Hand-over note: compass-steered tiller autopilot

I visited a maker of small-boat fittings that sells from a catalogue through chandlers. Its customers sail short-handed in boats of up to about three tonnes. They want to leave the helm to reef or read a chart. The maker wants a self-contained tiller autopilot that an owner can fit and lift off by hand, about 300 a year.

**What it must do**
- Steer by its own magnetic compass. Switched on, it takes up the boat's present course within 10 s.
- Keep steering at 30 degrees of heel.
- Push and pull the tiller with 560 N in gusts, and work against 150 N for long spells.
- Move the tiller at least 200 mm in all where it takes hold, at 25 mm/s or more unloaded.
- Hold the helm between corrections without drawing motor current.
- Come off the tiller at once, with one hand and no tools.
- Let the helmsman set the permitted wander, the course trim and the amount of helm on the unit. A hand control will plug in on a lead.

**What it must fit**
- Cockpit seat: a hole 12.7 mm across and 38 mm deep.
- Tiller: a 6 mm hole, 460 mm from the rudder stock. Its top is about 15 mm above the seat.
- With the tiller amidships, the two holes are 610 mm apart.
- Either side of the cockpit, chosen at fitting.
- Supply: a 12 V battery, with no more than 70 W at full thrust.

**Limits**
- Retracted, no more than 600 mm long and 250 mm wide. Fitted, no more than 110 mm above the seat.
- No more than 4.5 kg.
- IP56 in use, in salt spray. Lying in the sun, it may reach 60 °C inside.

Owners will open it themselves, far from a workshop, so ordinary hand tools must do. Processes and suppliers are open.

---

**Pushing across 610 mm**

The tiller pin sits 460 mm from the rudder stock, so 560 N there makes 560 × 0.46 = 258 N m at the rudder. I choose a stroke of 240 mm, about 15 degrees of helm each way. The distance between the seat pin and the tiller pin then runs from 490 to 730 mm, with 610 in the middle.

A rack would be the simplest pushrod. With an 18 mm pinion, one turn moves it 56.5 mm, so 25 mm/s needs 26.5 rpm. From a 7,500 rpm motor that is a reduction of 283:1, and the rack would still run back under load unless I add a brake. A screw gives most of that reduction itself and can lock.

I take a rolled Tr12 × 2 stainless screw that slides without turning, driven by a captive bronze nut. Its lead angle is 3.3 degrees against a friction angle of about 7, so it holds the helm without current. A 3 mm lead would be faster, but the same motor would then give only about 495 N.

The rod has to retract 240 mm behind the nut, so an ordinary motor can't sit on its axis. The motor goes beside it, and the rod's inner end runs back into a 44 mm tail tube. That tube also bridges the distance from the case to the seat pin, so its length does two jobs.

The motor is a 12 V brushed one of size 555. Two spur stages, 12:36 and 18:48, give 8:1, so the unloaded speed at 12 V is 7500/60/8 × 2 = 31 mm/s, and 28 at the 11 V that the driver allows. At 5.75 A, less 0.5 A idle, the motor gives 5.25 × 0.015 = 0.079 N m. Eight times that at 90% is 0.57 N m at the nut, and the greased thread turns it into 560 N. The same sum at 2.2 A gives 180 N.

Brass pinions run against acetal wheels. The output gear's teeth carry 0.57/0.0192 = 30 N over 8 mm of face, about 12 MPa at the root, against some 40 at which acetal yields at 60 °C.

**Where 560 N goes**

The nut runs in two sealed stainless 6903 bearings. Each has a static rating of about 2 kN, but thin bearings like these take only about a quarter of it as pure thrust, so the two have to share the 560 N. For that they must be ordered as a matched pair. When the rod pushes, the reaction goes into the gear plate and its four M4 screws, 140 N each. When it pulls, the turned nose carries the load to the case wall through its flange.

The rod's core is 9.5 mm. Even if all 730 mm between the pins were bare rod, it would buckle at π² × 193,000 × 400/730² = 1,430 N. Bending matters more. Fully out, the tip carries about 12 N of the pilot's weight, 384 mm from the guide bush, which makes 55 MPa in the core. Full thrust adds 8 and magnifies the bending to at most 55/(1 − 560/1,430) = 90, so the total stays under 100 MPa, against 400 at yield.

I don't want that bending in the nut. A bronze bush in front and an acetal slider behind carry it. They are 61 mm apart at full reach, so the slider sees about 80 N from the weight, and up to 130 N at full thrust. It runs in a trough-shaped acetal liner, which also keeps the rod from turning.

The seat pin is 9.9 mm stainless bar, and the rod's axis lies 45 mm above the seat. Held only at seat level, the pin would see 560 × 45/95 = 265 MPa. I give the brass socket a boss 18 mm high. The lever drops to 27 mm and the stress to 159 MPa.

At the other end, a 9 mm ball on a tapered post enters the end cap from below. A spring plunger clicks under it, and an upward pull frees it. The post's worst section, about 12 mm below the ball's centre, sees 131 MPa. The tail hinges from 10 degrees down to 60 up, so the pilot can be swung clear.

**A compass that stays level**

A fluxgate would have no needle to wear, but it too must hang level at 30 degrees of heel, and it needs excitation and demodulation. I choose a card with two magnets in an oil-filled brass bowl, between a lamp and a photoresistor. The edge of a window in the card half shades the sensor when the boat is on course, so the heading error is one voltage.

The window takes up half a turn. With two quarter windows the signal would repeat every 180 degrees, and a boat thrown more than 90 degrees off would settle on the opposite course, which may gybe the boom across a crew busy reefing. At the far edge of a single window the signal works the other way round, so the pilot steers off that course. The magnets stand on edge beside the needle, within 6.8 mm of the axis, where the window begins. Lighter on one side, the card leans about 3 degrees in the oil, of the 14 that it may tilt.

The bowl hangs in a gimbal that is free to 36 degrees. At switching on, a small gearmotor turns the whole compass until it finds the edge. It turns one way in the light and the other way in the dark, always toward the edge that holds the course, and stops only where the light crosses its half value. So it can't rest on the far edge, from which either way leads off. At 27 degrees a second, even half a turn takes only 6.7 s. Two idlers keep this motor's magnets 79 mm from the card's axis, and the drive motor sits on the far side of the rod. The spindle, yoke, ring and bridge are brass and phenolic, which don't pull on the card.

**Case, seals and wires**

The case carries the thrust between the nose and the tail tube, so I want metal. Three hundred a year doesn't suit a die-casting tool. Sand-cast A356 needs only a pattern and one core. It asks for 5 mm walls, 1.5 degrees of draft, a parting at the rod's axis and stock on the seats, which are then milled.

Most round pieces are turned from bar or tube, plates are milled, and the cover and panel are laser-cut. The gears are hobbed, and the two EPDM bellows are pressed on ribbed cores.

The bellows are the rod's seal; the felt wipers only stop grit. They breathe through a water-repellent washer in the end cap. I lay out the inner bellows with its large cuff drawn back, as for fitting. In use, a releasable tie closes it into the collar's groove. O-rings seal the nose and tail, and a foam gasket, squeezed from 3 to 2 mm on spacers, seals the cover.

The supply and hand-control leads each have their own M12 gland. Inside, keyed plugs connect everything to one board, where a slide switch sets port or starboard. The inner limit switch's wires lie in a slot outside the liner, away from the slider.

The gearbox is built on the bench, goes in from below and pushes its nose through the wall. The rod is screwed through from the tail, followed by the liner, tube and tail fitting. Compass and board go in next, then the bellows and end cap go on outside, and a cover with eight screws closes the case. The collar unscrews, so the gearbox can come out again.

**Checking against the note**

- Course taken up within 10 s: half a turn takes 7.4 s at 10.8 V; whether the card settles in the oil in the time left has to be tested.
- Heel of 30 degrees: met, 36.
- Travel and speed: met, 240 mm and 28 mm/s.
- Thrust of 560 N: not shown. Motor and screw just reach it both ways, but only in bursts and at a friction of 0.12; at 0.15 they give about 480 N. A shortfall when measured needs more reduction, of which the 25 mm/s allows only about an eighth, and beyond that more motor current at a lower voltage. How the bearings stand it is to be tested. The ball presses on its acetal seat with over 100 MPa, against about 65 at yield, so the seat needs a metal sleeve, which isn't in the model yet. In half a second at the current limit the rod moves only about 6 mm at 10 V, and a gust lasts longer. So the drive rests that soon, for 6 s, only when the feedback potentiometer shows less than 2 mm of travel in that time. Its other limit, a mean of 2.4 A over 22 s, otherwise stops it after 22 × 2.4/5.75 = 9 s, or sooner after steady work; whether that is long enough, and how long the motor can push on, has to be tested.
- 150 N for long spells: 180 N is available at 2.2 A. Steady running at 11 V and 24 mm/s leaves 2.2 × 11 − 180 × 0.024 = 20 W in the case as heat. At 60 °C inside, a 70 °C cut-out would leave the motor's can only 10 degrees to warm by. I take one that opens at 90 °C, which leaves 30, and order the motor with windings for 130 °C. The motor's own 9 W would warm its bare can by some 100, so the cut-out may still interrupt the work. How much the motor plate leads off has to be worked out, then tested.
- Holding without current: met by the thread's angles; vibration is to be tested.
- Power: 5.75 A × 12 V is 69 W. The board's 0.7 W and the compass motor's 1.2 W would take that past 70, and on a battery under charge at 14 V the same current would make 80 W. The nominal 6 A limit itself would be 72 W at 12 V. So the driver holds the motor's mean voltage to 11 V at most, which gives 31 × 11/12 = 28 mm/s unloaded, and to 10 V above 5 A. At the current limit, 6 × 10 + 0.7 + 1.2 = 62 W leaves 8 W for the driver's own losses and the limit's spread, both to be measured.
- Hand release: no tool needed; the pull is to be tested.
- Controls and hand-control lead: met, with three knobs and a sealed plug.
- Seat, tiller and spacing: met, with a 12.6 mm socket, a 5.95 mm spigot and 610 mm at mid-stroke. The pin's foot also takes four screws in the tiller, which the maker has to agree to.
- Either side: met, by the switch under the cover.
- Size: met, 512 mm retracted, 226 wide and 95.5 above the seat.
- Mass: estimated at 4.0 kg against 4.5, to be weighed.
- IP56: to be tested, and lost whenever the inner bellows is off its collar. Salt corrosion needs its own test, above all where stainless steel meets aluminium.
- 60 °C: the liner grows about 1.1 mm and has room for it. The rest is to be tested.
- Hand tools: met; screws, nuts and ties hold everything an owner would open. The bellows' three plain ties have to be cut, so a spare for each, still missing from the parts list, has to come in the box, to be kept on board.

Some weak spots stay open. Fully out, about 240 N pressed down on the case bends the rod for good, so the pilot is no step until a foot under the case takes the load. The knobs stand 2.5 mm above their guards, which stop ropes better than flat soles and should be 3 mm higher. A boat thrown far off its course may gybe on the way back, and past half a turn it goes on round; that calls for an off-course alarm, which the board lacks. The compass signal's null may also drift a few degrees with temperature, which the trim knob takes out.

design.py (build123d, millimetres) builds the pieces and their assembly, and ends with product, the parts list, where each made piece names the folder of its shop programs. Its other words: bodies: what moves as one, the first standing still; joins: how the copies of a body hold; joints: a tree, each at 0 in the pose drawn; holds_by: the pair that keeps a setting, or hand, or load; flexible: thin and springy; stops: copies that meet at the end of a range; couples: gears, screws, belts and cables; followers: pushed along until they touch; springs: their two ends; cables: drawn only; order: each copy with the way it comes from, and how far; show: about six seconds of the product at work; stands: false if it is held, hung or bolted down; beside: lies by the product; bends: pressed aside as the other moves; yearly: how many are made in a year; spec: the ratings, loads, sizes and flows of such a product; turn: leaves its place by turning; drives: what moves each axis; tools: tool points with their payload. Part 1 of 4:

FILE: design.py
"""Tiller autopilot: a compass-steered linear actuator for small sailing boats.

x runs along the rod from the housing's tail face, y across from the rod's axis, z up from the foot of the boat socket.
The socket is let into the cockpit seat as far as its rim; the pilot hangs between it and the tiller pin, clear of the seat.
Pieces on the drive line are built along their own z, with their x across and their y up.
"""

import math

from build123d import *


# ---------------------------------------------------------------- housing; its own heights count from its underside
CASE_L, CASE_W, CASE_H, CASE_Y = 165, 226, 70, -11
CASE_X, AXIS_H = CASE_L / 2, CASE_H / 2
SEAT_Z, SEAT_GAP = 38, 10  # the seat's surface, and the room between it and the housing
CASE_Z = SEAT_Z + SEAT_GAP
AXIS_Z, TOP_Z = CASE_Z + AXIS_H, CASE_Z + CASE_H
TOP_R, FOOT_R, EDGE_R, DRAFT = 26, 10, 3, 1.5
WALL, ROOT_R, BOSS_ROOT_R, CAST_STOCK = 5, 3, 2, 2
NECK_D, NECK_L, NECK_ROUND = 55, 42, 4
NECK_CORE_D, NECK_SEAT, NOSE_BORE = 38, 34, 40.05
NECK_SCREWS = [(-15, (0, 0, 1)), (-32, (0, 1, 0)), (-32, (0, -1, 0))]
PANEL_L, PANEL_W, PANEL_T, PANEL_Y, PANEL_R = 150, 62, 1.5, 31, 2
RECESS_GAP, RECESS_R = 1, 4.2
RECESS_ENDS = [CASE_X + side * (PANEL_L / 2 + RECESS_GAP - RECESS_R) for side in (-1, 1)]  # their edges are broken; the guards shield the long ones
GUARD_L, GUARD_W, GUARD_H, GUARD_RAMP, GUARD_LEAN, GUARD_PITCH = 140, 11, 13, 10, 2.2, 78
KNOB_PITCH, KNOB_X, KNOB_Y = 35, 84, 42
CONTROLS = [(KNOB_X + k * KNOB_PITCH, KNOB_Y) for k in (-1, 0, 1)]  # yaw, trim, rudder
CONTROL_HOLE, CONTROL_PAD_D, CONTROL_SPOT_D, CONTROL_SEAT = 9.2, 20, 22, 64
CONTROL_Z = CASE_Z + CONTROL_SEAT
SUPPLY_D, REMOTE_D = 5.4, 3.4  # thin-walled 2 x 1 and 3 x 0.14 mm2; each has a gland of its own
REMOTE_AT = (45, 51)
SUPPLY_AT, VENT_AT = (52, 33), (-50, 31)  # the supply's gland lies under the remote's
PORT_D, PORT_PITCH, PORT_SPOT_D, PORT_X, PORT_BOSS_D, PORT_BOSS_X = 12, 1.5, 20, 2, 18, 10  # M12 x 1.5
PORT_GROUPS = [(SUPPLY_AT, REMOTE_AT), (VENT_AT,)]  # a group shares its boss and its spot face
PORTS = [port for group in PORT_GROUPS for port in group]
GLAND_FLATS, GLAND_L, PORT_THREAD_L = 15, 22, 8
DIN_D, DIN_L = 16, 52
DIN_CAP_T, DIN_CAP_BORE, DIN_CAP_DEPTH, DIN_SEAM = 1.5, 12, 7.5, 0.4  # a cup-shaped cap, pushed into the plug's mouth
PAD_X, PAD_W, PAD_TOP, PAD_FLANK = 157, 92, 61, 55  # the gear plate's seat
FRONT_X, FRONT_SPOT_D, SINK_D, SEAL_LEAD_IN = 164, 48, 9, 1
COVER_L, COVER_W, COVER_R, COVER_T, COVER_Z, COVER_GAP = 157, 199, 8, 3, 2.5, 0.5
GASKET_T, SPACER_T, SPACER_D = 3, 2, 7  # closed-cell foam, squeezed by a third; the screws clamp through spacers
LAND_Z = COVER_Z + COVER_T + SPACER_T
OPENING_L, OPENING_W, OPENING_R, LEDGE_Z = 149, 188, 8, 12
COVER_EDGE, COVER_PITCH_X, COVER_PITCH_Y, COVER_BOSS_D, COVER_BOSS_Z, COVER_TAP = 6.5, 110, 150, 12, 20.5, 8
COVER_HOLES = [(i * u, j * v) for u, v in ((COVER_PITCH_X / 2, COVER_W / 2 - COVER_EDGE), (COVER_L / 2 - COVER_EDGE, COVER_PITCH_Y / 2))
               for i in (-1, 1) for j in (-1, 1)]
BOSS_D, BOSS_DRAFT, BOSS_TAP = 10, 2, 7  # roof bosses
CLEAR = {2: 2.4, 3: 3.4, 4: 4.5, 5: 5.5}  # clearance holes
PITCH = {1.6: 0.35, 2: 0.4, 2.5: 0.45, 3: 0.5, 4: 0.7, 5: 0.8, 6: 1, 8: 1.25}
PAN_HEADS = {1.6: (3.2, 1.3), 2: (4, 1.6), 3: (5.6, 2.4), 5: (9.5, 3.7)}  # ISO 7045
LEAD_IN, EDGE_BREAK = 0.5, 0.4
REBATE_MOUTH = COVER_GAP + EDGE_BREAK  # the rebate's edge is broken

# ---------------------------------------------------------------- tail
TUBE_D, TUBE_X, TUBE_GAP = 44, -110, 0.1
TUBE_BORE, TUBE_SEAT_D, TUBE_SEAT_L = 39, 40, 35  # the seat is bored for the plug
TUBE_L = NECK_SEAT - NECK_L - TUBE_X
TUBE_SCREW_X, TUBE_HOLE = -90, 5.2
PLUG_D, PLUG_L, PLUG_BORE, PLUG_FLOOR = 39.9, 34, 28.2, -17
PLUG_SEALS, PLUG_SEAL_W, PLUG_SEAL_D = (2, 27), 2.8, 36.8  # 36 x 2 O-rings: one keeps the plug dry, one lies inboard of the screws
FLANGE_T, BLOCK_W, BLOCK_END = 3, 33, -27
PIVOT_X, LUG_R, LUG_T = -149, 13, 6
LUG_Y = BLOCK_W / 2 - LUG_T
KNUCKLE_L, KNUCKLE_W, KNUCKLE_DROP = 40, 23.6, 9
SPIGOT_D, SPIGOT_FIT, SPIGOT_L = 10, 9.9, 5.5
HINGE_PIN_D, HINGE_HOLE, HINGE_SLOT_W, HINGE_ROOF, HINGE_RANGE = 5, 5.1, 10.2, 5.4, (-10, 60)
EYE_BORE, EYE_D, EYE_L = 5.05, 6, 7  # a plastic bush that insulates the mounting pin from the hinge pin
MOUNT_D, SOCKET_FLOOR, SOCKET_DRAIN_D = 9.9, 2, 5  # cold-drawn bar: full thrust puts 160 MPa on it
SOCKET_D, SOCKET_L, SOCKET_BORE = 12.6, SEAT_Z, 10  # set in epoxy in a 12.7 mm hole in the seat
SOCKET_KEYS, SOCKET_KEY_D, SOCKET_KEY_W = (-31, -24, -17), 11.8, 2  # grooves for the epoxy
SOCKET_RIM_D, SOCKET_RIM_T, SOCKET_BOSS_D, SOCKET_BOSS_H = 24, 3, 16, 18  # the rim lies on the seat

# ---------------------------------------------------------------- nose and nut
NOSE_X, NOSE_END, NOSE_D, NOSE_TAPER = 153, 192, 28, 2.5
BARREL_D, BARREL_END, NOSE_FLANGE_D = 40, 175, 45
NOSE_SEAL_X, NOSE_SEAL_W, NOSE_SEAL_D = 159.5, 2.1, 37.7  # for a 37 x 1.5 O-ring
NOSE_RELIEF_D, NOSE_ROOM_D, NOSE_ROOM_END = 27, 22, 174.5
NOSE_FIT, NOSE_PIN_R = 0.03, 18.5  # the flange slips into the gear plate, which clamps it to the wall; a dowel keeps it from turning
DOWEL_D, DOWEL_L, DOWEL_PRESS, DOWEL_FIT = 3, 6, 0.02, 0.02
NOSE_WEB_T, NOSE_WEB_HOLE, NOSE_TAP = 2, 13, 14  # the web keeps the guide bush in
COLLAR_D, COLLAR_GROOVE_D, COLLAR_GROOVE_W = 46, 43, 5
COLLAR_THREAD, COLLAR_PITCH, COLLAR_RELIEF_X = 39, 1, 163.5
CAP_D, CAP_L, CAP_FLATS = 22, 10, 20
CAP_THREAD, CAP_PITCH, CAP_SPIGOT, CAP_BORE, CAP_LIP = 20, 1, 12, 16, 2
WIPER_T, BUSH_L, BUSH_BORE, BUSH_PRESS = 3, 20, 12.1, 0.05
BEARING_BORE, BEARING_D, BEARING_W, BEARING_RING_D = 17, 30, 7, 21.2  # 6903, sealed, on a k6 seat in an H7 bore
BEARING_SEAL_D, BEARING_SEAL_SUNK = 26.5, 0.4
NUT_X, NUT_HEAD_D, NUT_HEAD_T = 137, 20.5, 5.5
THREAD_WIPER_X, THREAD_WIPER_D, THREAD_WIPER_BORE = 168.5, 17, 10.4  # it keeps grit from the nut
NUT_CORE_D, NUT_THREAD_L, NUT_THREAD_ROOT, NUT_RELIEF_D = 10, 20, 0.75, 12.8  # Tr12 x 2
NUT_SINK = (NUT_RELIEF_D - NUT_CORE_D) / 2 / math.tan(math.radians(59))  # both ends of the thread are countersunk past its root
NUT_L = NOSE_X + 2 * BEARING_W + NUT_HEAD_T - NUT_X
CLIP_GROOVE_D, CLIP_T, CLIP_BACK, CLIP_LUG, CLIP_EYE_D, CLIP_GAP = 16.2, 1, 2.3, 3.8, 1.7, 2  # DIN 471; its lugs sweep a circle of 23.8
KEY_W, KEY_L, KEY_SUNK, KEY_X = 3, 8, 1.4, 146  # DIN 6885

# ---------------------------------------------------------------- gearbox
MODULE, BACKLASH, PRESSURE_ANGLE = 0.8, 0.1, 20
MOTOR_TEETH, WHEEL_TEETH, PINION_TEETH, OUTPUT_TEETH, MOTOR_SHIFT = 12, 36, 18, 48, 0.3
LAY_Y = MODULE * (PINION_TEETH + OUTPUT_TEETH) / 2
MOTOR_Y = LAY_Y + MODULE * (MOTOR_TEETH + WHEEL_TEETH) / 2
OUTPUT_X, OUTPUT_W, OUTPUT_HUB_D = 140, 8, 24
WHEEL_X, WHEEL_W, LAY_HUB_D, LAY_PIN_D, LAY_PIN_L, LAY_PIN_PRESS, END_PLAY = 132, 6, 10, 5, 28, 0.02, 0.3  # the wheel runs 1 behind the circlip's lugs
MOTOR_PINION_X, MOTOR_PINION_W, MOTOR_PINION_BORE, WHEEL_BORE = 131.5, 8, 3.15, 9.9
GEAR_PLATE_T, GEAR_PLATE_W, GEAR_PLATE_HOLE = 8, 88, 27
GEAR_PLATE_X = PAD_X - GEAR_PLATE_T
PLATE_H, PLATE_WING_H, PLATE_WAIST, PLATE_R = 52, 36, 31, 4
PLATE_SCREWS = [(i * 38, j * 12) for i in (-1, 1) for j in (-1, 1)]
PILLARS = [(i * 24, j * 20.5) for i in (-1, 1) for j in (-1, 1)]
PILLAR_D, PILLAR_L, PILLAR_SPIGOT_D, PILLAR_SPIGOT_L, PILLAR_SEAT = 10, 18, 7, 2, 2.2
MOTOR_PLATE_T, MOTOR_PLATE_FAR, MOTOR_PLATE_NEAR, MOTOR_PLATE_EAR = 5, 66, -60, 1
MOTOR_X = GEAR_PLATE_X - PILLAR_L - MOTOR_PLATE_T
MOTOR_D, MOTOR_L, MOTOR_BOSS_D, MOTOR_SHAFT_D, MOTOR_SHAFT_L, MOTOR_HOLES = 37, 57, 13, 3.175, 15, 25  # size 555
MOTOR_SEAT_D, MOTOR_TAB_R, MOTOR_RPM = 13.05, 13, 7500
CUTOUT_X, CUTOUT_L, CUTOUT_W, CUTOUT_T, CUTOUT_LEADS = 95, 20, 8, 4, 4  # tied to the motor's can, in heat-sink paste
CUTOUT_R, MOTOR_TIE_W, MOTOR_TIE_T = (MOTOR_D + CUTOUT_T) / 2, 3.6, 1
WORM_MODULE, WORM_PITCH_D, WORM_L, WORM_X, WORM_TEETH, WORM_BACKLASH = 0.5, 7.5, 12, 111, 40, 0.1
WORM_LEAD = math.pi * WORM_MODULE
WORM_HELIX = math.degrees(math.atan(WORM_MODULE / WORM_PITCH_D))
WORM_BORE, WORM_JOURNAL_D, WORM_COLLAR_D, WORM_TIP_D = 4, 9, 11, 5
WORM_WHEEL_W, WORM_HUB_D, WORM_HUB_L = 4, 13, 7
POT_DROP = (WORM_PITCH_D + WORM_MODULE * WORM_TEETH) / 2
POT_Y, POT_D, POT_L, POT_BUSH_D, POT_BUSH_L, POT_SHAFT_L = -45, 22.2, 18.6, 9.5, 8, 20.6  # 22 mm ten-turn type
SHAFT_D, SHAFT_FLAT = 6.35, 2.4  # quarter-inch control shafts
BRACKET_T, BRACKET_H, BRACKET_REACH, BRACKET_FOOT, BRACKET_POT_HOLE = 2, 28, 25, 15, 9.6
BRACKET_SCREWS = [(-55, -POT_DROP + j * 8.5) for j in (-1, 1)]
BRACKET_DOWELS = [(-50, -POT_DROP + j * 10) for j in (-1, 1)]  # they fix the worm's centre distance
DOWEL_SLOT = 1.5  # the second dowel stands in a slot that points at the first, so much longer than wide

# ---------------------------------------------------------------- rod
ROD_D, STROKE, TIP_X = 12, 240, 590  # rolled screw stock that yields at 400 MPa: fully out it buckles at 2200 N, and full thrust and weight put 80 MPa on its core
ROD_LEAD, THREAD_DEPTH, THREAD_ROOT, THREAD_FLANK = 2, 1.25, 0.6, 15  # Tr12 x 2 (DIN 103) from end to end; the screw's maker machines both ends
ROD_X, JOURNAL_D, ROD_END_THREAD, ROD_END_L = 119, 8, 8, 23
SLIDER_L, SLIDER_W, SLIDER_H, SLIDER_RAMP, SLIDER_RAMP_DEPTH, SLIDER_PIN_D, SLIDER_PIN_AT = 14, 14.8, 13.8, 3, 1.4, 3, 4.5
BUFFER_W, BUFFER_H, BUFFER_R, BUFFER_T = 12, 13.6, 2, 2  # it passes the limit switches' plungers
LINER_D, LINER_GROOVE, LINER_FLOOR, LINER_FLAT = 28, 15, 7, 7.5  # the slider bears on the groove's floor: with the guide bush it carries the weight, and spares the nut
LINER_RELIEF, LINER_RELIEF_L = 9, 56  # a flat underneath clears the board
LINER_SETBACK = 1.5  # the wall that faces the intermediate wheel ends short, since the liner grows with warmth and damp
WAY_W, WAY_H, WAY_MOUTH, WAY_FLOOR = 6, 3, 3.2, 9.6  # a sleeve with the inner limit switch's wires snaps into a T-slot outside the trough
WAY_ENTRY_X, WAY_ENTRY_D, WAY_SLEEVE, WAY_SLEEVE_BORE, WAY_SLEEVE_D = 10, 8, (-111, 3), 3, 4
WAY_Y = -WAY_FLOOR - WAY_SLEEVE_D / 2
LINER_X = TUBE_X + PLUG_FLOOR
LINER_L = MOTOR_X + MOTOR_PLATE_T - LINER_X
LIMIT_L, LIMIT_H, LIMIT_T, LIMIT_PLUNGER_AT, LIMIT_TRAVEL = 13, 6, 5.3, 2, 1.1  # sealed microswitch that trips at 0.5
LIMIT_Y, LIMIT_HOLE_Y, LIMIT_HOLE_PITCH, LIMIT_OVERTRAVEL = -7.6, -10.6, 8.5, 0.2
LIMITS = [ROD_X - STROKE + SLIDER_RAMP - LIMIT_PLUNGER_AT, LINER_X + LINER_L - LIMIT_L / 2]
BELLOWS_D, BELLOWS_ROOT_D, BELLOWS_WALL, FOLD_PITCH, FOLD_R = 57, 42, 1.1, 9, 1.1
INNER_X, INNER_CUFF_D, INNER_CUFF_L, INNER_FOLDS = 222, 45, 15, 14
BEAD_R = 1.5  # inside that cuff; it snaps into the collar's groove
OUTER_CUFF_D, OUTER_CUFF_L, OUTER_FOLDS = 39, 14, 17
SMALL_CUFF_D, SMALL_CUFF_L = 29, 13
CUFF_STRETCH = 0.3  # the seats are so much larger than the cuffs
BAND_X = INNER_X + INNER_CUFF_L + INNER_FOLDS * FOLD_PITCH + SMALL_CUFF_L
BAND_D, BAND_L, BAND_BORE = 35, 16, 32
SPOOL_END, SPOOL_BORE, SPOOL_VENTS, SPOOL_VENT_D, SPOOL_VENT_R = 13, 12.3, 3, 3.5, 10.5
BAND_TRAVEL = 104  # the part of the stroke that the outer bellows takes up
TIP_D, TIP_ROUND = 42, 4
TIP_CUFF_X = BAND_X + BAND_L + SMALL_CUFF_L + OUTER_FOLDS * FOLD_PITCH + OUTER_CUFF_L
TIP_START, TIP_TAP, TIP_BOSS_D, TIP_BOSS_L, TILLER_X, TIP_FLAT = 551, 16, 16, 4, 581, 12
BREATHER_D, BREATHER_DROP = 3, 15  # the bellows breathe under the end cap
FILTER_D, FILTER_T, FILTER_SEAT_D = 36, 2, 35.8  # a water-repellent washer round the boss stops spray, and passes the 56 ml/s of a stroke at 1.5 kPa
FILTER_LEDGE, PLENUM_DEPTH = 1, 2  # a ring-shaped room behind it leads to that hole
ROD_L = TIP_START + TIP_TAP - ROD_X
LOCK_NUT_T, SLEEVE_D = 4, 16.5
SLEEVE_END = TIP_START - LOCK_NUT_T - BAND_TRAVEL - BAND_X
BALL_D, BALL_NECK_D, BALL_SEAT_D, BALL_MOUTH_D, BALL_MOUTH_ANGLE = 9, 6, 9.2, 13, 60
TILLER_POST_D, TILLER_POST_L, FOOT_D, FOOT_T, FOOT_HOLES_D = 11, 25, 30, 4, 21  # the foot takes four 4 mm screws
TILLER_SHANK_D, TILLER_SHANK_L = 5.95, 6  # for a 6 mm hole in the tiller
PLUNGER_D, PLUNGER_L, PLUNGER_DROP, PLUNGER_NOSE_D, PLUNGER_STROKE = 6, 15, 3.2, 3.5, 1  # GN 615.3
TIE_W, TIE_T, TIE_SQUEEZE = 7.6, 1.4, 0.3

# ---------------------------------------------------------------- knobs
KNOB_D, KNOB_H, KNOB_EDGE, KNOB_FLUTES, FLUTE_D, FLUTE_DEPTH, KNOB_GAP = 19, 15, 1.5, 10, 4, 0.6, 0.5
KNOB_RECESS_D, KNOB_RECESS_H, KNOB_BORE, KNOB_BORE_H, KNOB_SCREW_D, KNOB_SCREW_Z = 14, 3.5, 6.4, 11.5, 2.5, 7.5
SCALE_R, SCALE_SWEEP, SCALE_TICKS, TICK_L, ENGRAVE_W, ENGRAVE_DEPTH = 12.5, 270, 7, 2, 1, 0.3
TRIM_GAP = 20  # degrees each side of the trim scale's centre mark
CONTROL_D, CONTROL_H, SWITCH_H, CONTROL_BUSH_D, CONTROL_BUSH_L = 17, 9, 10, 9, 9
LUG_PITCH, LUG_DROP, LUG_L = 4, 4, 4  # solder lugs

# ---------------------------------------------------------------- compass
COMPASS_X, COMPASS_Y, GIMBAL_Z = 57, -78, CASE_Z + 29
BRIDGE_T, BRIDGE_Z, BRIDGE_SIDE = 5, CASE_Z + 44.5, [(-37, 18), (31, 23), (41, 10), (87, 10)]
BRIDGE_HOLES = [(u, j * v) for u, v in ((-32, 13), (26, 18)) for j in (-1, 1)]
COMPASS_TEETH, IDLER_TEETH, FOLLOWER_TEETH, COMPASS_GEAR_W, FOLLOWER_W, FOLLOWER_BORE = 60, 30, 18, 3, 4, 2.98
IDLERS = [MODULE * (COMPASS_TEETH + k * IDLER_TEETH) / 2 for k in (1, 3)]  # they keep the follower motor's magnets away from the card
FOLLOWER_X = IDLERS[1] + MODULE * (IDLER_TEETH + FOLLOWER_TEETH) / 2
IDLER_BORE, STUD_HEAD_D, STUD_HEAD_T, BOND_GAP = 5, 8, 1.5, 0.05
N20_W, N20_T, N20_L, N20_SHAFT_D, N20_SHAFT_L, N20_HOLES, N20_SUNK = 12, 10, 24, 3, 10, 9, 2
SPINDLE_D, SPINDLE_SEAT_D, SPINDLE_FLANGE_D, SPINDLE_FLANGE_T, SPINDLE_STUB_D, SPINDLE_BORE = 8, 7, 12, 2, 6, 3.2
HUB_D, HUB_L, HUB_GROOVE_D, HUB_GROOVE_R = 12, 9, 3, 6
SLEEVE_BORE, WIRE_SLEEVE_D, SLEEVE_OVER = 2.4, 3.3, 0.4
RING_D, RING_W, RING_PITCH, RING_FIRST = 14, 2, 2.8, 2
POST_X, POST_D, POST_H, POST_SPIGOT_D = -31, 7, 13, 4
BRUSH_D, BRUSH_HOLE, BRUSH_TAIL_L, BRUSH_KNEE, BRUSH_L, BRUSH_PRESS = 0.8, 0.85, 5, 7, 28, 0.1
BRUSH_BEND, BRUSH_R, BRUSH_FREE = 15, 3, 2  # bent 2 degrees further than it sits, it presses with 0.3 N
YOKE_T, YOKE_W, YOKE_SPAN, YOKE_TAIL, YOKE_HOLE, YOKE_PIVOT_HOLE = 1.5, 10, 47, 4, 6.2, 2.25
SPINDLE_PLAY = 0.2
YOKE_Z = BRIDGE_Z - SPINDLE_PLAY - SPINDLE_FLANGE_T
GIMBAL_D, GIMBAL_BORE, GIMBAL_H, GIMBAL_PIN_D, GIMBAL_PIN_HOLE = 46, 40, 4, 2, 1.98
GIMBAL_ROLL, GIMBAL_PITCH = 37, 36  # there the ring meets the bridge, and the capsule the ring
CAPSULE_D, CAPSULE_BORE, CAPSULE_H, CAPSULE_FLOOR, CAPSULE_EDGE = 30, 25, 15, 4, 2  # the brass bowl is the ballast: it rights itself with 5.5 N mm a radian
LID_T, LID_SPIGOT_L, LID_PIN_R, LID_PIN_HOLE = 6, 1.5, 12.5, 2.1
CAPSULE_Z = GIMBAL_Z - LID_T / 2 - CAPSULE_H
TRAP_R, TRAP_W, TRAP_DEPTH, TRAP_START, FILL_D = 6.5, 7, 4, 70, 4  # a recess in the lid keeps the bubble out of the light's way; the oil goes in there
OPTIC_R, LED_D, LED_HOLE, CELL_D, CELL_HOLE = 8, 3, 3.1, 5, 5.1
NEEDLE_D, NEEDLE_HOLE, NEEDLE_L, NEEDLE_SUNK, NEEDLE_POINT_L, NEEDLE_TIP_D = 1.5, 1.55, 9.4, 2, 2, 0.04
JEWEL_D, JEWEL_T, JEWEL_VEE_D, JEWEL_VEE = 2.5, 1.5, 1.7, 0.7
CARD_D, CARD_T, CARD_HUB_D, CARD_H, CARD_Z, CARD_SEAT, WINDOW_R = 23, 1.5, 9, 4.5, 8.5, 3.7, (6.8, 10)
CARD_TOP_D, CARD_MOUTH_D = 3.5, 6  # the seat is coned below the jewel, so that the card may tilt by 14 degrees on its needle
MAGNET_L, MAGNET_W, MAGNET_T, MAGNET_R = 10, 2, 3, 3.5  # they stand on edge beside the needle, clear of the window

# ---------------------------------------------------------------- board
BOARD_L, BOARD_W, BOARD_T, BOARD_X, BOARD_Y, BOARD_R = 50, 112, 1.6, 43, 18, 2
BOARD_HOLES = [(i * (BOARD_L / 2 - 4), j * (BOARD_W / 2 - 5)) for i in (-1, 1) for j in (-1, 1)]
BOARD_BOSS_H, STANDOFF_L = 54, 30
BOARD_Z = CASE_Z + BOARD_BOSS_H - STANDOFF_L
BOARD_FACE = BOARD_Z - BOARD_T
# Keyed sockets, as (x, y, turn): JST XH and PH stand on the board, JST VH lie on it with the mouth at its edge
XH_PITCH, XH_DEPTH, XH_H, XH_MATED = 2.5, 5.8, 7, 9.8
PH_PITCH, PH_DEPTH, PH_H, PH_MATED = 2, 4.5, 6, 8
VH_PITCH, VH_DEPTH, VH_H, VH_MATED = 3.96, 8.5, 9.4, 14
NINE_WAY = {"controls": (22.5, 31.5, 90)}  # yaw, trim and rudder share one plug, and can't be swapped
FOUR_WAY = {"brushes": (36 - XH_PITCH / 2, -33.5, 0)}  # one way is empty: its plug fits neither neighbour
THREE_WAY = {"feedback": (63.5, -22, 90)}
FINE = {"remote": (22.5, -22, 90)}  # a PH, for the remote lead's thin cores
TWO_WAY = {"inner limit": (22.5, -9, 90), "outer limit": (63.5, -9, 90), "follower": (49, -33.5, 0)}
POWER = {"switch": (53, 61, 0), "motor": (55, 16, -90)}
INLET = {"supply": (40, 61, 0)}  # three ways, the middle one empty: the battery's lead closes a circuit in no other socket
VH_BACK, VH_HOLE = 1.5, 1.7
POWER_PINS = {name: [(BOARD_X - x + VH_BACK, y - BOARD_Y + k * VH_PITCH) if turn else (BOARD_X - x + k * VH_PITCH, y - BOARD_Y - VH_BACK) for k in steps]
              for places, steps in ((POWER, (0.5, -0.5)), (INLET, (1, 0, -1))) for name, (x, y, turn) in places.items()}
ROOF_BOSSES = [(BOARD_X + u, BOARD_Y + v, BOARD_BOSS_H) for u, v in BOARD_HOLES] + \
              [(COMPASS_X + u, COMPASS_Y + v, BRIDGE_Z + BRIDGE_T - CASE_Z) for u, v in BRIDGE_HOLES]

UP = (Align.CENTER, Align.CENTER, Align.MIN)
DOWN = (Align.CENTER, Align.CENTER, Align.MAX)


# ================================================================ sketches
def half_section(*corners):
    """Half section of a piece turned about z; a corner is (diameter, z) or (diameter, z, chamfer)."""
    points = [Vector(c[0] / 2, 0, c[1]) for c in corners]
    outline = []
    for k, (corner, point) in enumerate(zip(corners, points)):
        neighbours = points[k - 1], points[(k + 1) % len(points)]
        outline += [point + (n - point).normalized() * corner[2] for n in neighbours] if len(corner) > 2 else [point]
    return Face(Wire.make_polygon(outline))


def ring_section(bore, d, length, lead_in=0):
    """Half section of a plain ring, with all four edges broken."""
    edge = (lead_in,) if lead_in else ()
    return half_section((bore, 0, *edge), (d, 0, *edge), (d, length, *edge), (bore, length, *edge))


def gear_outline(teeth, module=MODULE, shift=0.0, backlash=BACKLASH):
    """Involute teeth, the first on +x."""
    alpha, pitch = math.radians(PRESSURE_ANGLE), module * teeth / 2
    base, tip, root = pitch * math.cos(alpha), pitch + module * (1 + shift), pitch - module * (1.25 - shift)
    half = (module * (math.pi / 2 + 2 * shift * math.tan(alpha)) - backlash) / (2 * pitch) + math.tan(alpha) - alpha
    start = max(base, root)

    def flank(r, tooth, side):
        roll = math.acos(min(base / r, 1))
        angle = 2 * math.pi * tooth / teeth + side * (half - math.tan(roll) + roll)
        return r * math.cos(angle), r * math.sin(angle)

    edges = []
    for k in range(teeth):
        edges += [Edge.make_three_point_arc(*(flank(r, k, side) for r in (start, (start + tip) / 2, tip))) for side in (-1, 1)]
        edges += [Edge.make_line(flank(root, k, side), flank(start, k, side)) for side in (-1, 1) if start > root]
        edges += [Edge.make_line(flank(tip, k, -1), flank(tip, k, 1)), Edge.make_line(flank(root, k, 1), flank(root, k + 1, -1))]
    return Face(Wire(edges))


def tip_d(teeth, module=MODULE, shift=0.0):
    return module * (teeth + 2 + 2 * shift)


def thread_groove(d, lead, depth, root, flank):
    """One turn of a right-hand trapezoidal groove, from +x at z = 0; in a bore, the depth is negative."""
    over = math.copysign(0.1, depth)
    mouth = root + 2 * abs(depth + over) * math.tan(math.radians(flank))
    section = [(d / 2 - depth, 0, -root / 2), (d / 2 + over, 0, -mouth / 2), (d / 2 + over, 0, mouth / 2), (d / 2 - depth, 0, root / 2)]
    return Solid.sweep(Face(Wire.make_polygon(section)), Wire([Edge.make_helix(lead, lead, d / 2)]), is_frenet=True)


def drilled(d, depth, at=(0, 0, 0), along=(0, 0, 1), thread=0, thread_depth=0):
    """A blind hole with its drill point; a tapped one is at the thread's size for the thread's depth."""
    point = d / 2 / math.tan(math.radians(59))
    mouth = [(thread, 0), (thread, thread_depth), (d, thread_depth)] if thread else [(d, 0)]
    hole = Solid.revolve(half_section((0, 0), *mouth, (d, depth), (0, depth + point)), 360, Axis.Z)
    return Plane(at, z_dir=along) * hole


def tapped(size, depth, at, along):
    """A blind metric hole, drilled three pitches deeper than its thread."""
    return drilled(size - PITCH[size], depth + 3 * PITCH[size], at, along, size, depth)


def bored(d, depth, at, along):
    return Solid.make_cylinder(d / 2, depth, Plane(at, z_dir=along))


# ================================================================ housing
def case_half(inset, height, long_r):
    """The upper or lower half of the case, drafted from the parting at the rod's axis."""
    with BuildPart() as half:
        with BuildSketch():
            Rectangle(CASE_L - 2 * inset, CASE_W - 2 * inset)
        extrude(amount=height, taper=DRAFT)
        fillet(half.edges().filter_by(Axis.X).group_by(Axis.Z)[-1], long_r)
        ends = half.faces().filter_by(lambda f: abs(f.normal_at().X) > 0.9).edges()
        fillet(ends.filter_by(lambda e: e.center().Z > 1), EDGE_R)
    return half.part


def case_body(inset, floor, foot_r):
    with BuildPart() as body:
        with Locations((CASE_X, CASE_Y, AXIS_H)):
            add(case_half(inset, AXIS_H - inset, TOP_R - inset))
            add(case_half(inset, AXIS_H - floor, foot_r), rotation=(180, 0, 0))
    return body.part


def guard():
    """A rib that keeps feet and sheets off the knobs."""
    with BuildPart() as rib:
        with BuildSketch():
            Rectangle(GUARD_L, GUARD_W)
        with BuildSketch(Plane.XY.offset(GUARD_H)):
            Rectangle(GUARD_L - 2 * GUARD_RAMP, GUARD_W - 2 * GUARD_LEAN)
        loft(ruled=True)
        fillet(rib.edges().filter_by(lambda e: e.center().Z > 1), EDGE_R)
    return rib.part


def housing_skin():
    """The outside of the casting."""
    with BuildPart() as skin:
        add(case_body(0, 0, FOOT_R))
        with Locations(*[(CASE_X, PANEL_Y + side * GUARD_PITCH / 2, CASE_H) for side in (-1, 1)]):
            add(guard())
        top = skin.faces().filter_by(Plane.XY).filter_by_position(Axis.Z, CASE_H - 1, CASE_H + 1)[0]
        fillet(top.inner_wires().edges(), ROOT_R)
        add(bored(NECK_D, NECK_L + WALL, (-NECK_L, 0, AXIS_H), (1, 0, 0)))
        neck = skin.edges().filter_by(lambda e: abs(math.hypot((e @ 0.3).Y, (e @ 0.3).Z - AXIS_H) - NECK_D / 2) < 0.01)
        fillet(neck.filter_by_position(Axis.X, -1, WALL), ROOT_R)
        fillet(skin.edges().sort_by(Axis.X)[0], NECK_ROUND)
    return skin.part


def opening(grow=0.0):
    """The outline of the opening in the underside, round the cover's screw bosses."""
    with BuildSketch() as outline:
        RectangleRounded(OPENING_L + 2 * grow, OPENING_W + 2 * grow, OPENING_R + grow)
        with Locations(*COVER_HOLES):
            Circle(COVER_BOSS_D / 2 - grow, mode=Mode.SUBTRACT)
    return outline.sketch


def cover_bosses():
    """Each reaches from its screw into the nearest wall."""
    with BuildSketch() as plan:
        for u, v in COVER_HOLES:
            outward = (Vector(0, v) if abs(u) == COVER_PITCH_X / 2 else Vector(u, 0)).normalized()
            with Locations((u, v)):
                SlotCenterPoint(outward * COVER_BOSS_D, (0, 0), COVER_BOSS_D)
    return plan.sketch


def port_outline(group, d):
    """Round one port, or round two, in (y, z)."""
    first, last = Vector(group[0]), Vector(group[-1])
    with BuildSketch() as outline:
        if len(group) > 1:
            SlotCenterPoint((first + last) / 2, last, d)
        else:
            with Locations(first):
                Circle(d / 2)
    return outline.sketch


def housing_room(stock=0.0):
    """The room inside, with machining stock on the seats."""
    roof = CASE_H - WALL
    with BuildPart() as room:
        add(case_body(WALL, LEDGE_Z, WALL))
        extrude(Pos(CASE_X, CASE_Y) * cover_bosses(), COVER_BOSS_Z, mode=Mode.SUBTRACT)
        fillet(room.edges(Select.NEW), BOSS_ROOT_R)
        with BuildSketch(Plane((CASE_X, CASE_Y, 0))):
            RectangleRounded(OPENING_L, OPENING_W, OPENING_R)
            add(cover_bosses(), mode=Mode.SUBTRACT)
        extrude(amount=LEDGE_Z + WALL)
        for x, y, z in ROOF_BOSSES:
            with BuildSketch(Plane((x, y, z - stock))):
                Circle(BOSS_D / 2)
            extrude(amount=CASE_H - z, taper=-BOSS_DRAFT, mode=Mode.SUBTRACT)
        with Locations(*[(x, y, CONTROL_SEAT - CAST_STOCK) for x, y in CONTROLS]):
            Cylinder(CONTROL_PAD_D / 2, roof - CONTROL_SEAT + WALL, align=UP, mode=Mode.SUBTRACT)
        for x, y, *_ in ROOF_BOSSES + CONTROLS:
            near = lambda p: p.Z > roof - 2 and math.hypot(p.X - x, p.Y - y) < CONTROL_SPOT_D / 2
            fillet(room.edges().filter_by(lambda e: all(near(e @ t) for t in (0, 0.5, 1))), BOSS_ROOT_R)
        if not stock:
            add([bored(CONTROL_SPOT_D, WALL, (x, y, CONTROL_SEAT), (0, 0, -1)) for x, y in CONTROLS])
        with BuildSketch(Plane.YZ.offset(PAD_X)) as pad:
            Rectangle(PAD_W, PAD_TOP, align=(Align.CENTER, Align.MIN))
        extrude(amount=WALL, taper=-PAD_FLANK, mode=Mode.SUBTRACT)
        if stock:
            extrude(pad.sketch, -stock, mode=Mode.SUBTRACT)
        for group in PORT_GROUPS:
            extrude(Plane.YZ * port_outline(group, PORT_BOSS_D), PORT_BOSS_X, dir=(1, 0, 0), mode=Mode.SUBTRACT)
            fillet(room.edges(Select.NEW).filter_by(lambda e: e.bounding_box().max.X < PORT_BOSS_X - 1), BOSS_ROOT_R)
    return room.part


def make_housing():
    with BuildPart() as housing:
        add(housing_skin())
        add(housing_room(), mode=Mode.SUBTRACT)
        # cover rebate and its blind screw holes
        with BuildSketch(Plane((CASE_X, CASE_Y, 0))):
            RectangleRounded(COVER_L + 2 * COVER_GAP, COVER_W + 2 * COVER_GAP, COVER_R + COVER_GAP)
        extrude(amount=LAND_Z, mode=Mode.SUBTRACT)
        with BuildSketch(Plane((CASE_X, CASE_Y, 0))):
            RectangleRounded(COVER_L + 2 * REBATE_MOUTH, COVER_W + 2 * REBATE_MOUTH, COVER_R + REBATE_MOUTH)
        extrude(amount=EDGE_BREAK, taper=45, mode=Mode.SUBTRACT)
        add([tapped(4, COVER_TAP, (CASE_X + u, CASE_Y + v, LAND_Z), (0, 0, 1)) for u, v in COVER_HOLES], mode=Mode.SUBTRACT)
        add([tapped(3, BOSS_TAP, boss, (0, 0, 1)) for boss in ROOF_BOSSES], mode=Mode.SUBTRACT)
        # panel recess and control holes
        with BuildSketch(Plane((CASE_X, PANEL_Y, CASE_H - PANEL_T))):
            RectangleRounded(PANEL_L + 2 * RECESS_GAP, PANEL_W + 2 * RECESS_GAP, RECESS_R)
        extrude(amount=PANEL_T + ROOT_R, mode=Mode.SUBTRACT)
        for x in RECESS_ENDS:
            with BuildSketch(Plane((x, PANEL_Y, CASE_H - 2 * EDGE_BREAK))):
                SlotOverall(PANEL_W + 2 * (RECESS_GAP - EDGE_BREAK), 2 * (RECESS_R - EDGE_BREAK), rotation=90)
            extrude(amount=3 * EDGE_BREAK, taper=-45, mode=Mode.SUBTRACT)
        add([bored(CONTROL_HOLE, 2 * WALL, (x, y, CASE_H), (0, 0, -1)) for x, y in CONTROLS], mode=Mode.SUBTRACT)
        # tail socket, 44 H8 with room for the bond
        seat = TUBE_D + TUBE_GAP
        socket = half_section((0, 0), (seat + 2 * LEAD_IN, 0), (seat, LEAD_IN), (seat, NECK_SEAT), (NECK_CORE_D, NECK_SEAT),
                              (NECK_CORE_D, NECK_L + 2 * WALL), (0, NECK_L + 2 * WALL))
        revolve(at(-NECK_L, base=0) * socket, Axis((0, 0, AXIS_H), (1, 0, 0)), mode=Mode.SUBTRACT)
        add([bored(5, NECK_D, (x, 0, AXIS_H), way) for x, way in NECK_SCREWS], mode=Mode.SUBTRACT)
        for group in PORT_GROUPS:
            extrude(Plane.YZ.offset(PORT_X) * port_outline(group, PORT_SPOT_D), WALL, dir=(-1, 0, 0), mode=Mode.SUBTRACT)
        add([bored(PORT_D, PORT_BOSS_X + 1, (0, y, z), (1, 0, 0)) for y, z in PORTS], mode=Mode.SUBTRACT)
        # nose bore, collar seat and the gear plate's screws
        add([bored(NOSE_BORE, 3 * WALL, (CASE_L, 0, AXIS_H), (-1, 0, 0)), bored(FRONT_SPOT_D, WALL, (FRONT_X, 0, AXIS_H), (1, 0, 0))], mode=Mode.SUBTRACT)
        with Locations(at(PAD_X, base=0)):
            Cone(NOSE_BORE / 2 + SEAL_LEAD_IN, NOSE_BORE / 2, SEAL_LEAD_IN, align=UP, mode=Mode.SUBTRACT)
        with Locations(*[at(FRONT_X, y, z, base=0) for y, z in PLATE_SCREWS]):
            CounterSinkHole(CLEAR[4] / 2, SINK_D / 2, 2 * WALL, 90)
            Cone(SINK_D / 2, SINK_D / 2 + 1, 1, align=UP, mode=Mode.SUBTRACT)
    return housing.part


def make_cover():
    with BuildPart() as cover:
        with BuildSketch():
            RectangleRounded(COVER_L, COVER_W, COVER_R)
            with Locations(*COVER_HOLES):
                Circle(CLEAR[4] / 2, mode=Mode.SUBTRACT)
        extrude(amount=COVER_T)
    return cover.part


def make_gasket():
    with BuildPart() as gasket:
        with BuildSketch():
            RectangleRounded(COVER_L, COVER_W, COVER_R)
            add(opening(), mode=Mode.SUBTRACT)
            with Locations(*COVER_HOLES):
                Circle(SPACER_D / 2, mode=Mode.SUBTRACT)
        extrude(amount=GASKET_T)
    return gasket.part


PANEL_HOLES = [(x - CASE_X, y - PANEL_Y) for x, y in CONTROLS]
SCALE_START, SCALE_END = 180 - SCALE_SWEEP / 2, 180 + SCALE_SWEEP / 2
SCALE_ARCS = [[(SCALE_START, SCALE_END)], [(SCALE_START, 180 - TRIM_GAP), (180 + TRIM_GAP, SCALE_END)], [(SCALE_START, SCALE_END)]]
TICK_ANGLES = [SCALE_START + k * SCALE_SWEEP / (SCALE_TICKS - 1) for k in range(SCALE_TICKS)]


def make_panel():
    with BuildPart() as panel:
        with BuildSketch():
            RectangleRounded(PANEL_L, PANEL_W, PANEL_R)
            with Locations(*PANEL_HOLES):
                Circle(CONTROL_HOLE / 2, mode=Mode.SUBTRACT)
        extrude(amount=PANEL_T)
        for (x, y), arcs in zip(PANEL_HOLES, SCALE_ARCS):
            with BuildSketch(Plane((x, y, PANEL_T))):
                for start, end in arcs:
                    SlotArc(Edge.make_circle(SCALE_R, start_angle=start, end_angle=end), ENGRAVE_W)
                with Locations(*[Rot(0, 0, angle) * Pos(SCALE_R + TICK_L / 2, 0) for angle in TICK_ANGLES]):
                    SlotCenterToCenter(TICK_L, ENGRAVE_W)
        extrude(amount=-ENGRAVE_DEPTH, mode=Mode.SUBTRACT)
    return panel.part


FLUTE_R = KNOB_D / 2 + FLUTE_D / 2 - FLUTE_DEPTH
POINTER = (-2, -6.5)


def knob_blank():
    with BuildPart() as knob:
        revolve(half_section((KNOB_RECESS_D, 0), (KNOB_D, 0), (KNOB_D, KNOB_H, KNOB_EDGE), (0, KNOB_H), (0, KNOB_BORE_H), (KNOB_BORE, KNOB_BORE_H),
                             (KNOB_BORE, KNOB_RECESS_H), (KNOB_RECESS_D, KNOB_RECESS_H)), Axis.Z)
    return knob.part


def make_knob():
    with BuildPart() as knob:
        add(knob_blank())
        with Locations((0, 0, KNOB_RECESS_H + 1)):
            with PolarLocations(FLUTE_R, KNOB_FLUTES, start_angle=180 / KNOB_FLUTES):
                Cylinder(FLUTE_D / 2, KNOB_H, align=UP, mode=Mode.SUBTRACT)
        with BuildSketch(Plane.XY.offset(KNOB_H)):
            with Locations((sum(POINTER) / 2, 0)):
                SlotCenterToCenter(POINTER[0] - POINTER[1], ENGRAVE_W)
        extrude(amount=-ENGRAVE_DEPTH, mode=Mode.SUBTRACT)
        add(bored(KNOB_SCREW_D, KNOB_D, (0, 0, KNOB_SCREW_Z), (1, 0, 0)), mode=Mode.SUBTRACT)
    return knob.part


# ================================================================ tail
TUBE_HOLES = [(x - TUBE_X, (way[1], way[2], 0)) for x, way in NECK_SCREWS] + [(TUBE_SCREW_X - TUBE_X, (0, side, 0)) for side in (1, -1)]


def tube_blank():
    with BuildPart() as tube:
        revolve(half_section((TUBE_SEAT_D, 0, LEAD_IN), (TUBE_D, 0, LEAD_IN), (TUBE_D, TUBE_L, LEAD_IN), (TUBE_BORE, TUBE_L, LEAD_IN),
                             (TUBE_BORE, TUBE_SEAT_L + 1), (TUBE_SEAT_D, TUBE_SEAT_L)), Axis.Z)
    return tube.part


def make_tube():
    with BuildPart() as tube:
        add(tube_blank())
        add([bored(TUBE_HOLE, TUBE_D, (0, 0, z), way) for z, way in TUBE_HOLES], mode=Mode.SUBTRACT)
    return tube.part


LUG_Z = PIVOT_X - TUBE_X


def fitting_blank():
    grooves = [corner for z in PLUG_SEALS for corner in ((PLUG_D, z), (PLUG_SEAL_D, z), (PLUG_SEAL_D, z + PLUG_SEAL_W), (PLUG_D, z + PLUG_SEAL_W))]
    with BuildPart() as fitting:
        revolve(half_section((0, LUG_Z - LUG_R), (TUBE_D, LUG_Z - LUG_R), (TUBE_D, 0), (PLUG_D, 0), *grooves, (PLUG_D, PLUG_L, 1),
                             (PLUG_BORE, PLUG_L, 1), (PLUG_BORE, PLUG_FLOOR), (0, PLUG_FLOOR)), Axis.Z)
    return fitting.part


def lug_outline():
    """The tail fitting's plan, in (x, -z): straight along the block, then tapering to the round lug."""
    with BuildSketch() as plan:
        with Locations((0, -LUG_Z)):
            Circle(LUG_R)
        with Locations((0, FLANGE_T)):
            Rectangle(BLOCK_W, -BLOCK_END - FLANGE_T, align=(Align.CENTER, Align.MIN))
        reach = math.hypot(BLOCK_W / 2, BLOCK_END - LUG_Z)
        touch = math.acos(LUG_R / reach) - math.atan2(BLOCK_END - LUG_Z, BLOCK_W / 2)
        side = [(BLOCK_W / 2, -BLOCK_END), (LUG_R * math.cos(touch), -LUG_Z + LUG_R * math.sin(touch))]
        Polygon(*side, *[(-u, v) for u, v in reversed(side)], align=None)
    return plan.sketch


def make_fitting():
    with BuildPart() as fitting:
        add(fitting_blank())
        with BuildPart(mode=Mode.INTERSECT):
            extrude(Plane((0, -BLOCK_W / 2, 0), (1, 0, 0), (0, 1, 0)) * lug_outline(), BLOCK_W, dir=(0, 1, 0))
            with Locations((0, 0, -FLANGE_T)):
                Box(2 * TUBE_D, 2 * TUBE_D, 2 * PLUG_L, align=UP)
        with Locations((0, LUG_Y, BLOCK_END)):
            Box(TUBE_D, TUBE_D, TUBE_D, align=(Align.CENTER, Align.MAX, Align.MAX), mode=Mode.SUBTRACT)
        add(bored(SPIGOT_D, TUBE_D, (0, 0, LUG_Z), (0, 1, 0)), mode=Mode.SUBTRACT)
        add([bored(5, TUBE_D, (0, 0, TUBE_SCREW_X - TUBE_X), (0, side, 0)) for side in (1, -1)], mode=Mode.SUBTRACT)
    return fitting.part


def slot_end(angle, drop):
    """How far from the hinge the slot's edge, drop below it, stops the mounting pin at that angle."""
    return (MOUNT_D / 2 + drop * math.sin(math.radians(angle))) / math.cos(math.radians(angle))


SLOT_FRONT = slot_end(-HINGE_RANGE[0], KNUCKLE_DROP) - HINGE_SLOT_W / 2
SLOT_BACK = 3
SLOT_STEP = (MOUNT_D / 2 - (SLOT_BACK + HINGE_SLOT_W / 2) * math.cos(math.radians(HINGE_RANGE[1]))) / math.sin(math.radians(HINGE_RANGE[1]))


def make_knuckle():
    with BuildPart() as knuckle:
        with BuildSketch(Plane.XY.offset(-KNUCKLE_DROP)):
            SlotOverall(KNUCKLE_L, KNUCKLE_W, rotation=90)
        extrude(amount=KNUCKLE_DROP + LUG_Y)
        with Locations((0, 0, LUG_Y)):
            Cylinder(SPIGOT_FIT / 2, SPIGOT_L, align=UP)
        for back, top in ((SLOT_BACK, HINGE_ROOF), (KNUCKLE_W, SLOT_STEP)):
            with BuildSketch(Plane.XY.offset(-KNUCKLE_DROP)):
                with Locations(((SLOT_FRONT - back) / 2, 0)):
                    SlotCenterToCenter(SLOT_FRONT + back, HINGE_SLOT_W)
            extrude(amount=KNUCKLE_DROP + top, mode=Mode.SUBTRACT)
        add([bored(5, BLOCK_W, (0, 0, 0), (0, 0, 1)), bored(HINGE_HOLE, 2 * KNUCKLE_L, (0, -KNUCKLE_L, 0), (0, 1, 0))], mode=Mode.SUBTRACT)
    return knuckle.part


def make_hinge_pin():
    with BuildPart() as pin:
        Cylinder(HINGE_PIN_D / 2, KNUCKLE_L - 2)
        chamfer(pin.edges().filter_by(GeomType.CIRCLE), LEAD_IN)
    return pin.part


MOUNT_L = AXIS_Z - SOCKET_FLOOR


def mounting_pin_blank():
    with BuildPart() as pin:
        revolve(half_section((0, 0), (MOUNT_D, 0), (MOUNT_D, -MOUNT_L, 1), (0, -MOUNT_L)), Axis.Z)
        Sphere(MOUNT_D / 2, arc_size1=0, align=None)
    return pin.part


def make_mounting_pin():
    with BuildPart() as pin:
        add(mounting_pin_blank())
        add(bored(EYE_D, 2 * MOUNT_D, (0, -MOUNT_D, 0), (0, 1, 0)), mode=Mode.SUBTRACT)
    return pin.part


def make_socket():
    """Its origin is in the seat's surface."""
    floor = SOCKET_FLOOR - SOCKET_L
    keys = [corner for z in SOCKET_KEYS for corner in ((SOCKET_D, z), (SOCKET_KEY_D, z), (SOCKET_KEY_D, z + SOCKET_KEY_W), (SOCKET_D, z + SOCKET_KEY_W))]
    with BuildPart() as socket:
        revolve(half_section((SOCKET_DRAIN_D, -SOCKET_L), (SOCKET_D, -SOCKET_L, LEAD_IN), *keys, (SOCKET_D, 0), (SOCKET_RIM_D, 0), (SOCKET_RIM_D, SOCKET_RIM_T),
                             (SOCKET_BOSS_D, SOCKET_BOSS_H), (SOCKET_BORE, SOCKET_BOSS_H, LEAD_IN), (SOCKET_BORE, floor), (SOCKET_DRAIN_D, floor)), Axis.Z)
    return socket.part

# ================================================================ nose and nut
COLLAR_RELIEF_D, COLLAR_RELIEF_W = COLLAR_THREAD - 1.5 * COLLAR_PITCH, 2 * COLLAR_PITCH


def nose_blank():
    flange, seal, relief, barrel, room, end = (x - NOSE_X for x in (PAD_X, NOSE_SEAL_X, COLLAR_RELIEF_X, BARREL_END, NOSE_ROOM_END, NOSE_END))
    seat, core, web = 2 * BEARING_W, CAP_THREAD - CAP_PITCH, room + NOSE_WEB_T
    with BuildPart() as nose:
        revolve(half_section((BEARING_D, 0, LEAD_IN), (NOSE_FLANGE_D - NOSE_FIT, 0, LEAD_IN), (NOSE_FLANGE_D - NOSE_FIT, flange), (BARREL_D, flange),
                             (BARREL_D, seal), (NOSE_SEAL_D, seal), (NOSE_SEAL_D, seal + NOSE_SEAL_W), (BARREL_D, seal + NOSE_SEAL_W),
                             (BARREL_D, relief), (COLLAR_RELIEF_D, relief), (COLLAR_RELIEF_D, relief + COLLAR_RELIEF_W),
                             (COLLAR_THREAD, relief + COLLAR_RELIEF_W), (COLLAR_THREAD, barrel, 0.8), (NOSE_D, barrel), (NOSE_D, end, NOSE_TAPER),
                             (CAP_THREAD, end), (CAP_THREAD, end - NOSE_TAP), (core, end - NOSE_TAP), (core, web), (NOSE_WEB_HOLE, web), (NOSE_WEB_HOLE, room),
                             (NOSE_ROOM_D, room), (NOSE_ROOM_D, seat + LEAD_IN), (NOSE_RELIEF_D, seat + LEAD_IN), (NOSE_RELIEF_D, seat),
                             (BEARING_D, seat)), Axis.Z)
    return nose.part


NOSE_PIN_HOLE, NOSE_PIN_DEPTH = DOWEL_D + 0.1, GEAR_PLATE_X + DOWEL_L + 0.5 - NOSE_X


def make_nose():
    with BuildPart() as nose:
        add(nose_blank())
        add(drilled(NOSE_PIN_HOLE, NOSE_PIN_DEPTH, (0, NOSE_PIN_R, 0)), mode=Mode.SUBTRACT)
    return nose.part


COLLAR_L = BARREL_END - FRONT_X


def make_collar(bore=COLLAR_THREAD):
    """The seat for the inner bellows' cuff; it screws off, so that the gearbox can be drawn."""
    start, end = (COLLAR_L - COLLAR_GROOVE_W) / 2, (COLLAR_L + COLLAR_GROOVE_W) / 2
    with BuildPart() as collar:
        revolve(half_section((bore, 0), (COLLAR_D, 0), (COLLAR_D, start), (COLLAR_GROOVE_D, start), (COLLAR_GROOVE_D, end),
                             (COLLAR_D, end), (COLLAR_D, COLLAR_L, 1), (bore, COLLAR_L)), Axis.Z)
    return collar.part


CAP_RELIEF_D, CAP_RELIEF_W = CAP_THREAD - 1.5 * CAP_PITCH, 2 * CAP_PITCH


def cap_blank():
    with BuildPart() as cap:
        revolve(half_section((CAP_BORE, -CAP_SPIGOT, 0.3), (CAP_THREAD, -CAP_SPIGOT, 0.8), (CAP_THREAD, -CAP_RELIEF_W), (CAP_RELIEF_D, -CAP_RELIEF_W),
                             (CAP_RELIEF_D, 0), (CAP_D, 0), (CAP_D, CAP_L, 2), (ROD_D + 0.6, CAP_L), (ROD_D + 0.6, CAP_L - CAP_LIP),
                             (CAP_BORE, CAP_L - CAP_LIP)), Axis.Z)
    return cap.part


def make_cap():
    with BuildPart() as cap:
        add(cap_blank())
        with Locations(*[(0, side * (CAP_FLATS + CAP_D) / 2, CAP_L / 2) for side in (-1, 1)]):
            Box(CAP_D, CAP_D, CAP_L, align=UP, mode=Mode.SUBTRACT)
    return cap.part


def make_wiper():
    with BuildPart() as wiper:
        revolve(ring_section(ROD_D - 0.4, CAP_BORE, WIPER_T), Axis.Z)
    return wiper.part


def make_thread_wiper():
    """Greased felt that turns with the nut and beds into the rod's thread."""
    with BuildPart() as wiper:
        revolve(ring_section(THREAD_WIPER_BORE, THREAD_WIPER_D, WIPER_T), Axis.Z)
    return wiper.part


def make_bush():
    with BuildPart() as bush:
        revolve(ring_section(BUSH_BORE, CAP_BORE + BUSH_PRESS, BUSH_L, 0.4), Axis.Z)
    return bush.part


CLIPS = [OUTPUT_X - CLIP_T, NOSE_X - CLIP_T]
CLIP_GROOVE_W = CLIP_T + 0.1
CLIP_GROOVES = [CLIPS[0] + CLIP_T - CLIP_GROOVE_W - NUT_X, CLIPS[1] - NUT_X]


def nut_blank():
    grooves = [corner for z in CLIP_GROOVES for corner in ((BEARING_BORE, z), (CLIP_GROOVE_D, z),
                                                       (CLIP_GROOVE_D, z + CLIP_GROOVE_W), (BEARING_BORE, z + CLIP_GROOVE_W))]
    with BuildPart() as nut:
        revolve(half_section((NUT_RELIEF_D, 0), (BEARING_BORE, 0, 0.3), *grooves, (BEARING_BORE, NUT_L - NUT_HEAD_T), (NUT_HEAD_D, NUT_L - NUT_HEAD_T),
                             (NUT_HEAD_D, NUT_L, LEAD_IN), (NUT_RELIEF_D, NUT_L, LEAD_IN), (NUT_RELIEF_D, NUT_THREAD_L),
                             (NUT_CORE_D, NUT_THREAD_L - NUT_SINK), (NUT_CORE_D, NUT_SINK)), Axis.Z)
    return nut.part


KEY_PLANE = Plane((0, BEARING_BORE / 2 - KEY_SUNK, KEY_X - NUT_X), (0, 0, 1), (0, 1, 0))
THREAD_WIPER_Z = THREAD_WIPER_X - NUT_X


def make_nut():
    groove = thread_groove(NUT_CORE_D, ROD_LEAD, -THREAD_DEPTH, NUT_THREAD_ROOT, THREAD_FLANK)
    with BuildPart() as nut:
        add(nut_blank())
        with Locations(*[(0, 0, (k - 0.5) * ROD_LEAD) for k in range(-1, NUT_THREAD_L // ROD_LEAD + 1)]):
            add(groove, mode=Mode.SUBTRACT)
        add(bored(THREAD_WIPER_D, WIPER_T, (0, 0, THREAD_WIPER_Z), (0, 0, 1)), mode=Mode.SUBTRACT)
        with BuildSketch(KEY_PLANE):
            SlotOverall(KEY_L, KEY_W)
        extrude(amount=KEY_W, mode=Mode.SUBTRACT)
    return nut.part


# ================================================================ gears
OUTPUT_L = CLIPS[1] - OUTPUT_X
KEYWAY_TOP = BEARING_BORE / 2 - KEY_SUNK + KEY_W + 0.2


def toothed(blank, teeth, start, width, module=MODULE, shift=0.0):
    """The blank with its teeth cut from z = start over that width."""
    with BuildPart() as gear:
        add(blank)
        with BuildSketch(Plane.XY.offset(start)):
            Circle(tip_d(teeth, module, shift))
            add(gear_outline(teeth, module, shift), mode=Mode.SUBTRACT)
        extrude(amount=width, mode=Mode.SUBTRACT)
    return gear.part


def output_blank():
    bore, d = BEARING_BORE + 0.05, tip_d(OUTPUT_TEETH)
    with BuildPart() as blank:
        revolve(half_section((bore, 0), (d, 0), (d, OUTPUT_W), (OUTPUT_HUB_D, OUTPUT_W), (OUTPUT_HUB_D, OUTPUT_L, LEAD_IN), (bore, OUTPUT_L, 0.3)), Axis.Z)
    return blank.part


def make_output_gear():
    with BuildPart() as gear:
        add(toothed(output_blank(), OUTPUT_TEETH, 0, OUTPUT_W))
        Box(KEYWAY_TOP, KEY_W + 0.05, OUTPUT_L, align=(Align.MIN, Align.CENTER, Align.MIN), mode=Mode.SUBTRACT)
    return gear.part


LAY_X = MOTOR_X + MOTOR_PLATE_T + END_PLAY
LAY_L = GEAR_PLATE_X - END_PLAY - LAY_X
LAY_HUB_L = WHEEL_X + WHEEL_W - LAY_X


def lay_pinion_blank():
    bore, d = LAY_PIN_D + 0.05, tip_d(PINION_TEETH)
    with BuildPart() as blank:
        revolve(half_section((bore, 0, 0.3), (LAY_HUB_D, 0, LEAD_IN), (LAY_HUB_D, LAY_HUB_L), (d, LAY_HUB_L), (d, LAY_L), (bore, LAY_L)), Axis.Z)
    return blank.part


def make_lay_pinion():
    return toothed(lay_pinion_blank(), PINION_TEETH, LAY_HUB_L, LAY_L - LAY_HUB_L)


def plain_blank(bore, d, width):
    with BuildPart() as blank:
        revolve(half_section((bore, 0), (d, 0), (d, width), (bore, width, 0.3)), Axis.Z)
    return blank.part
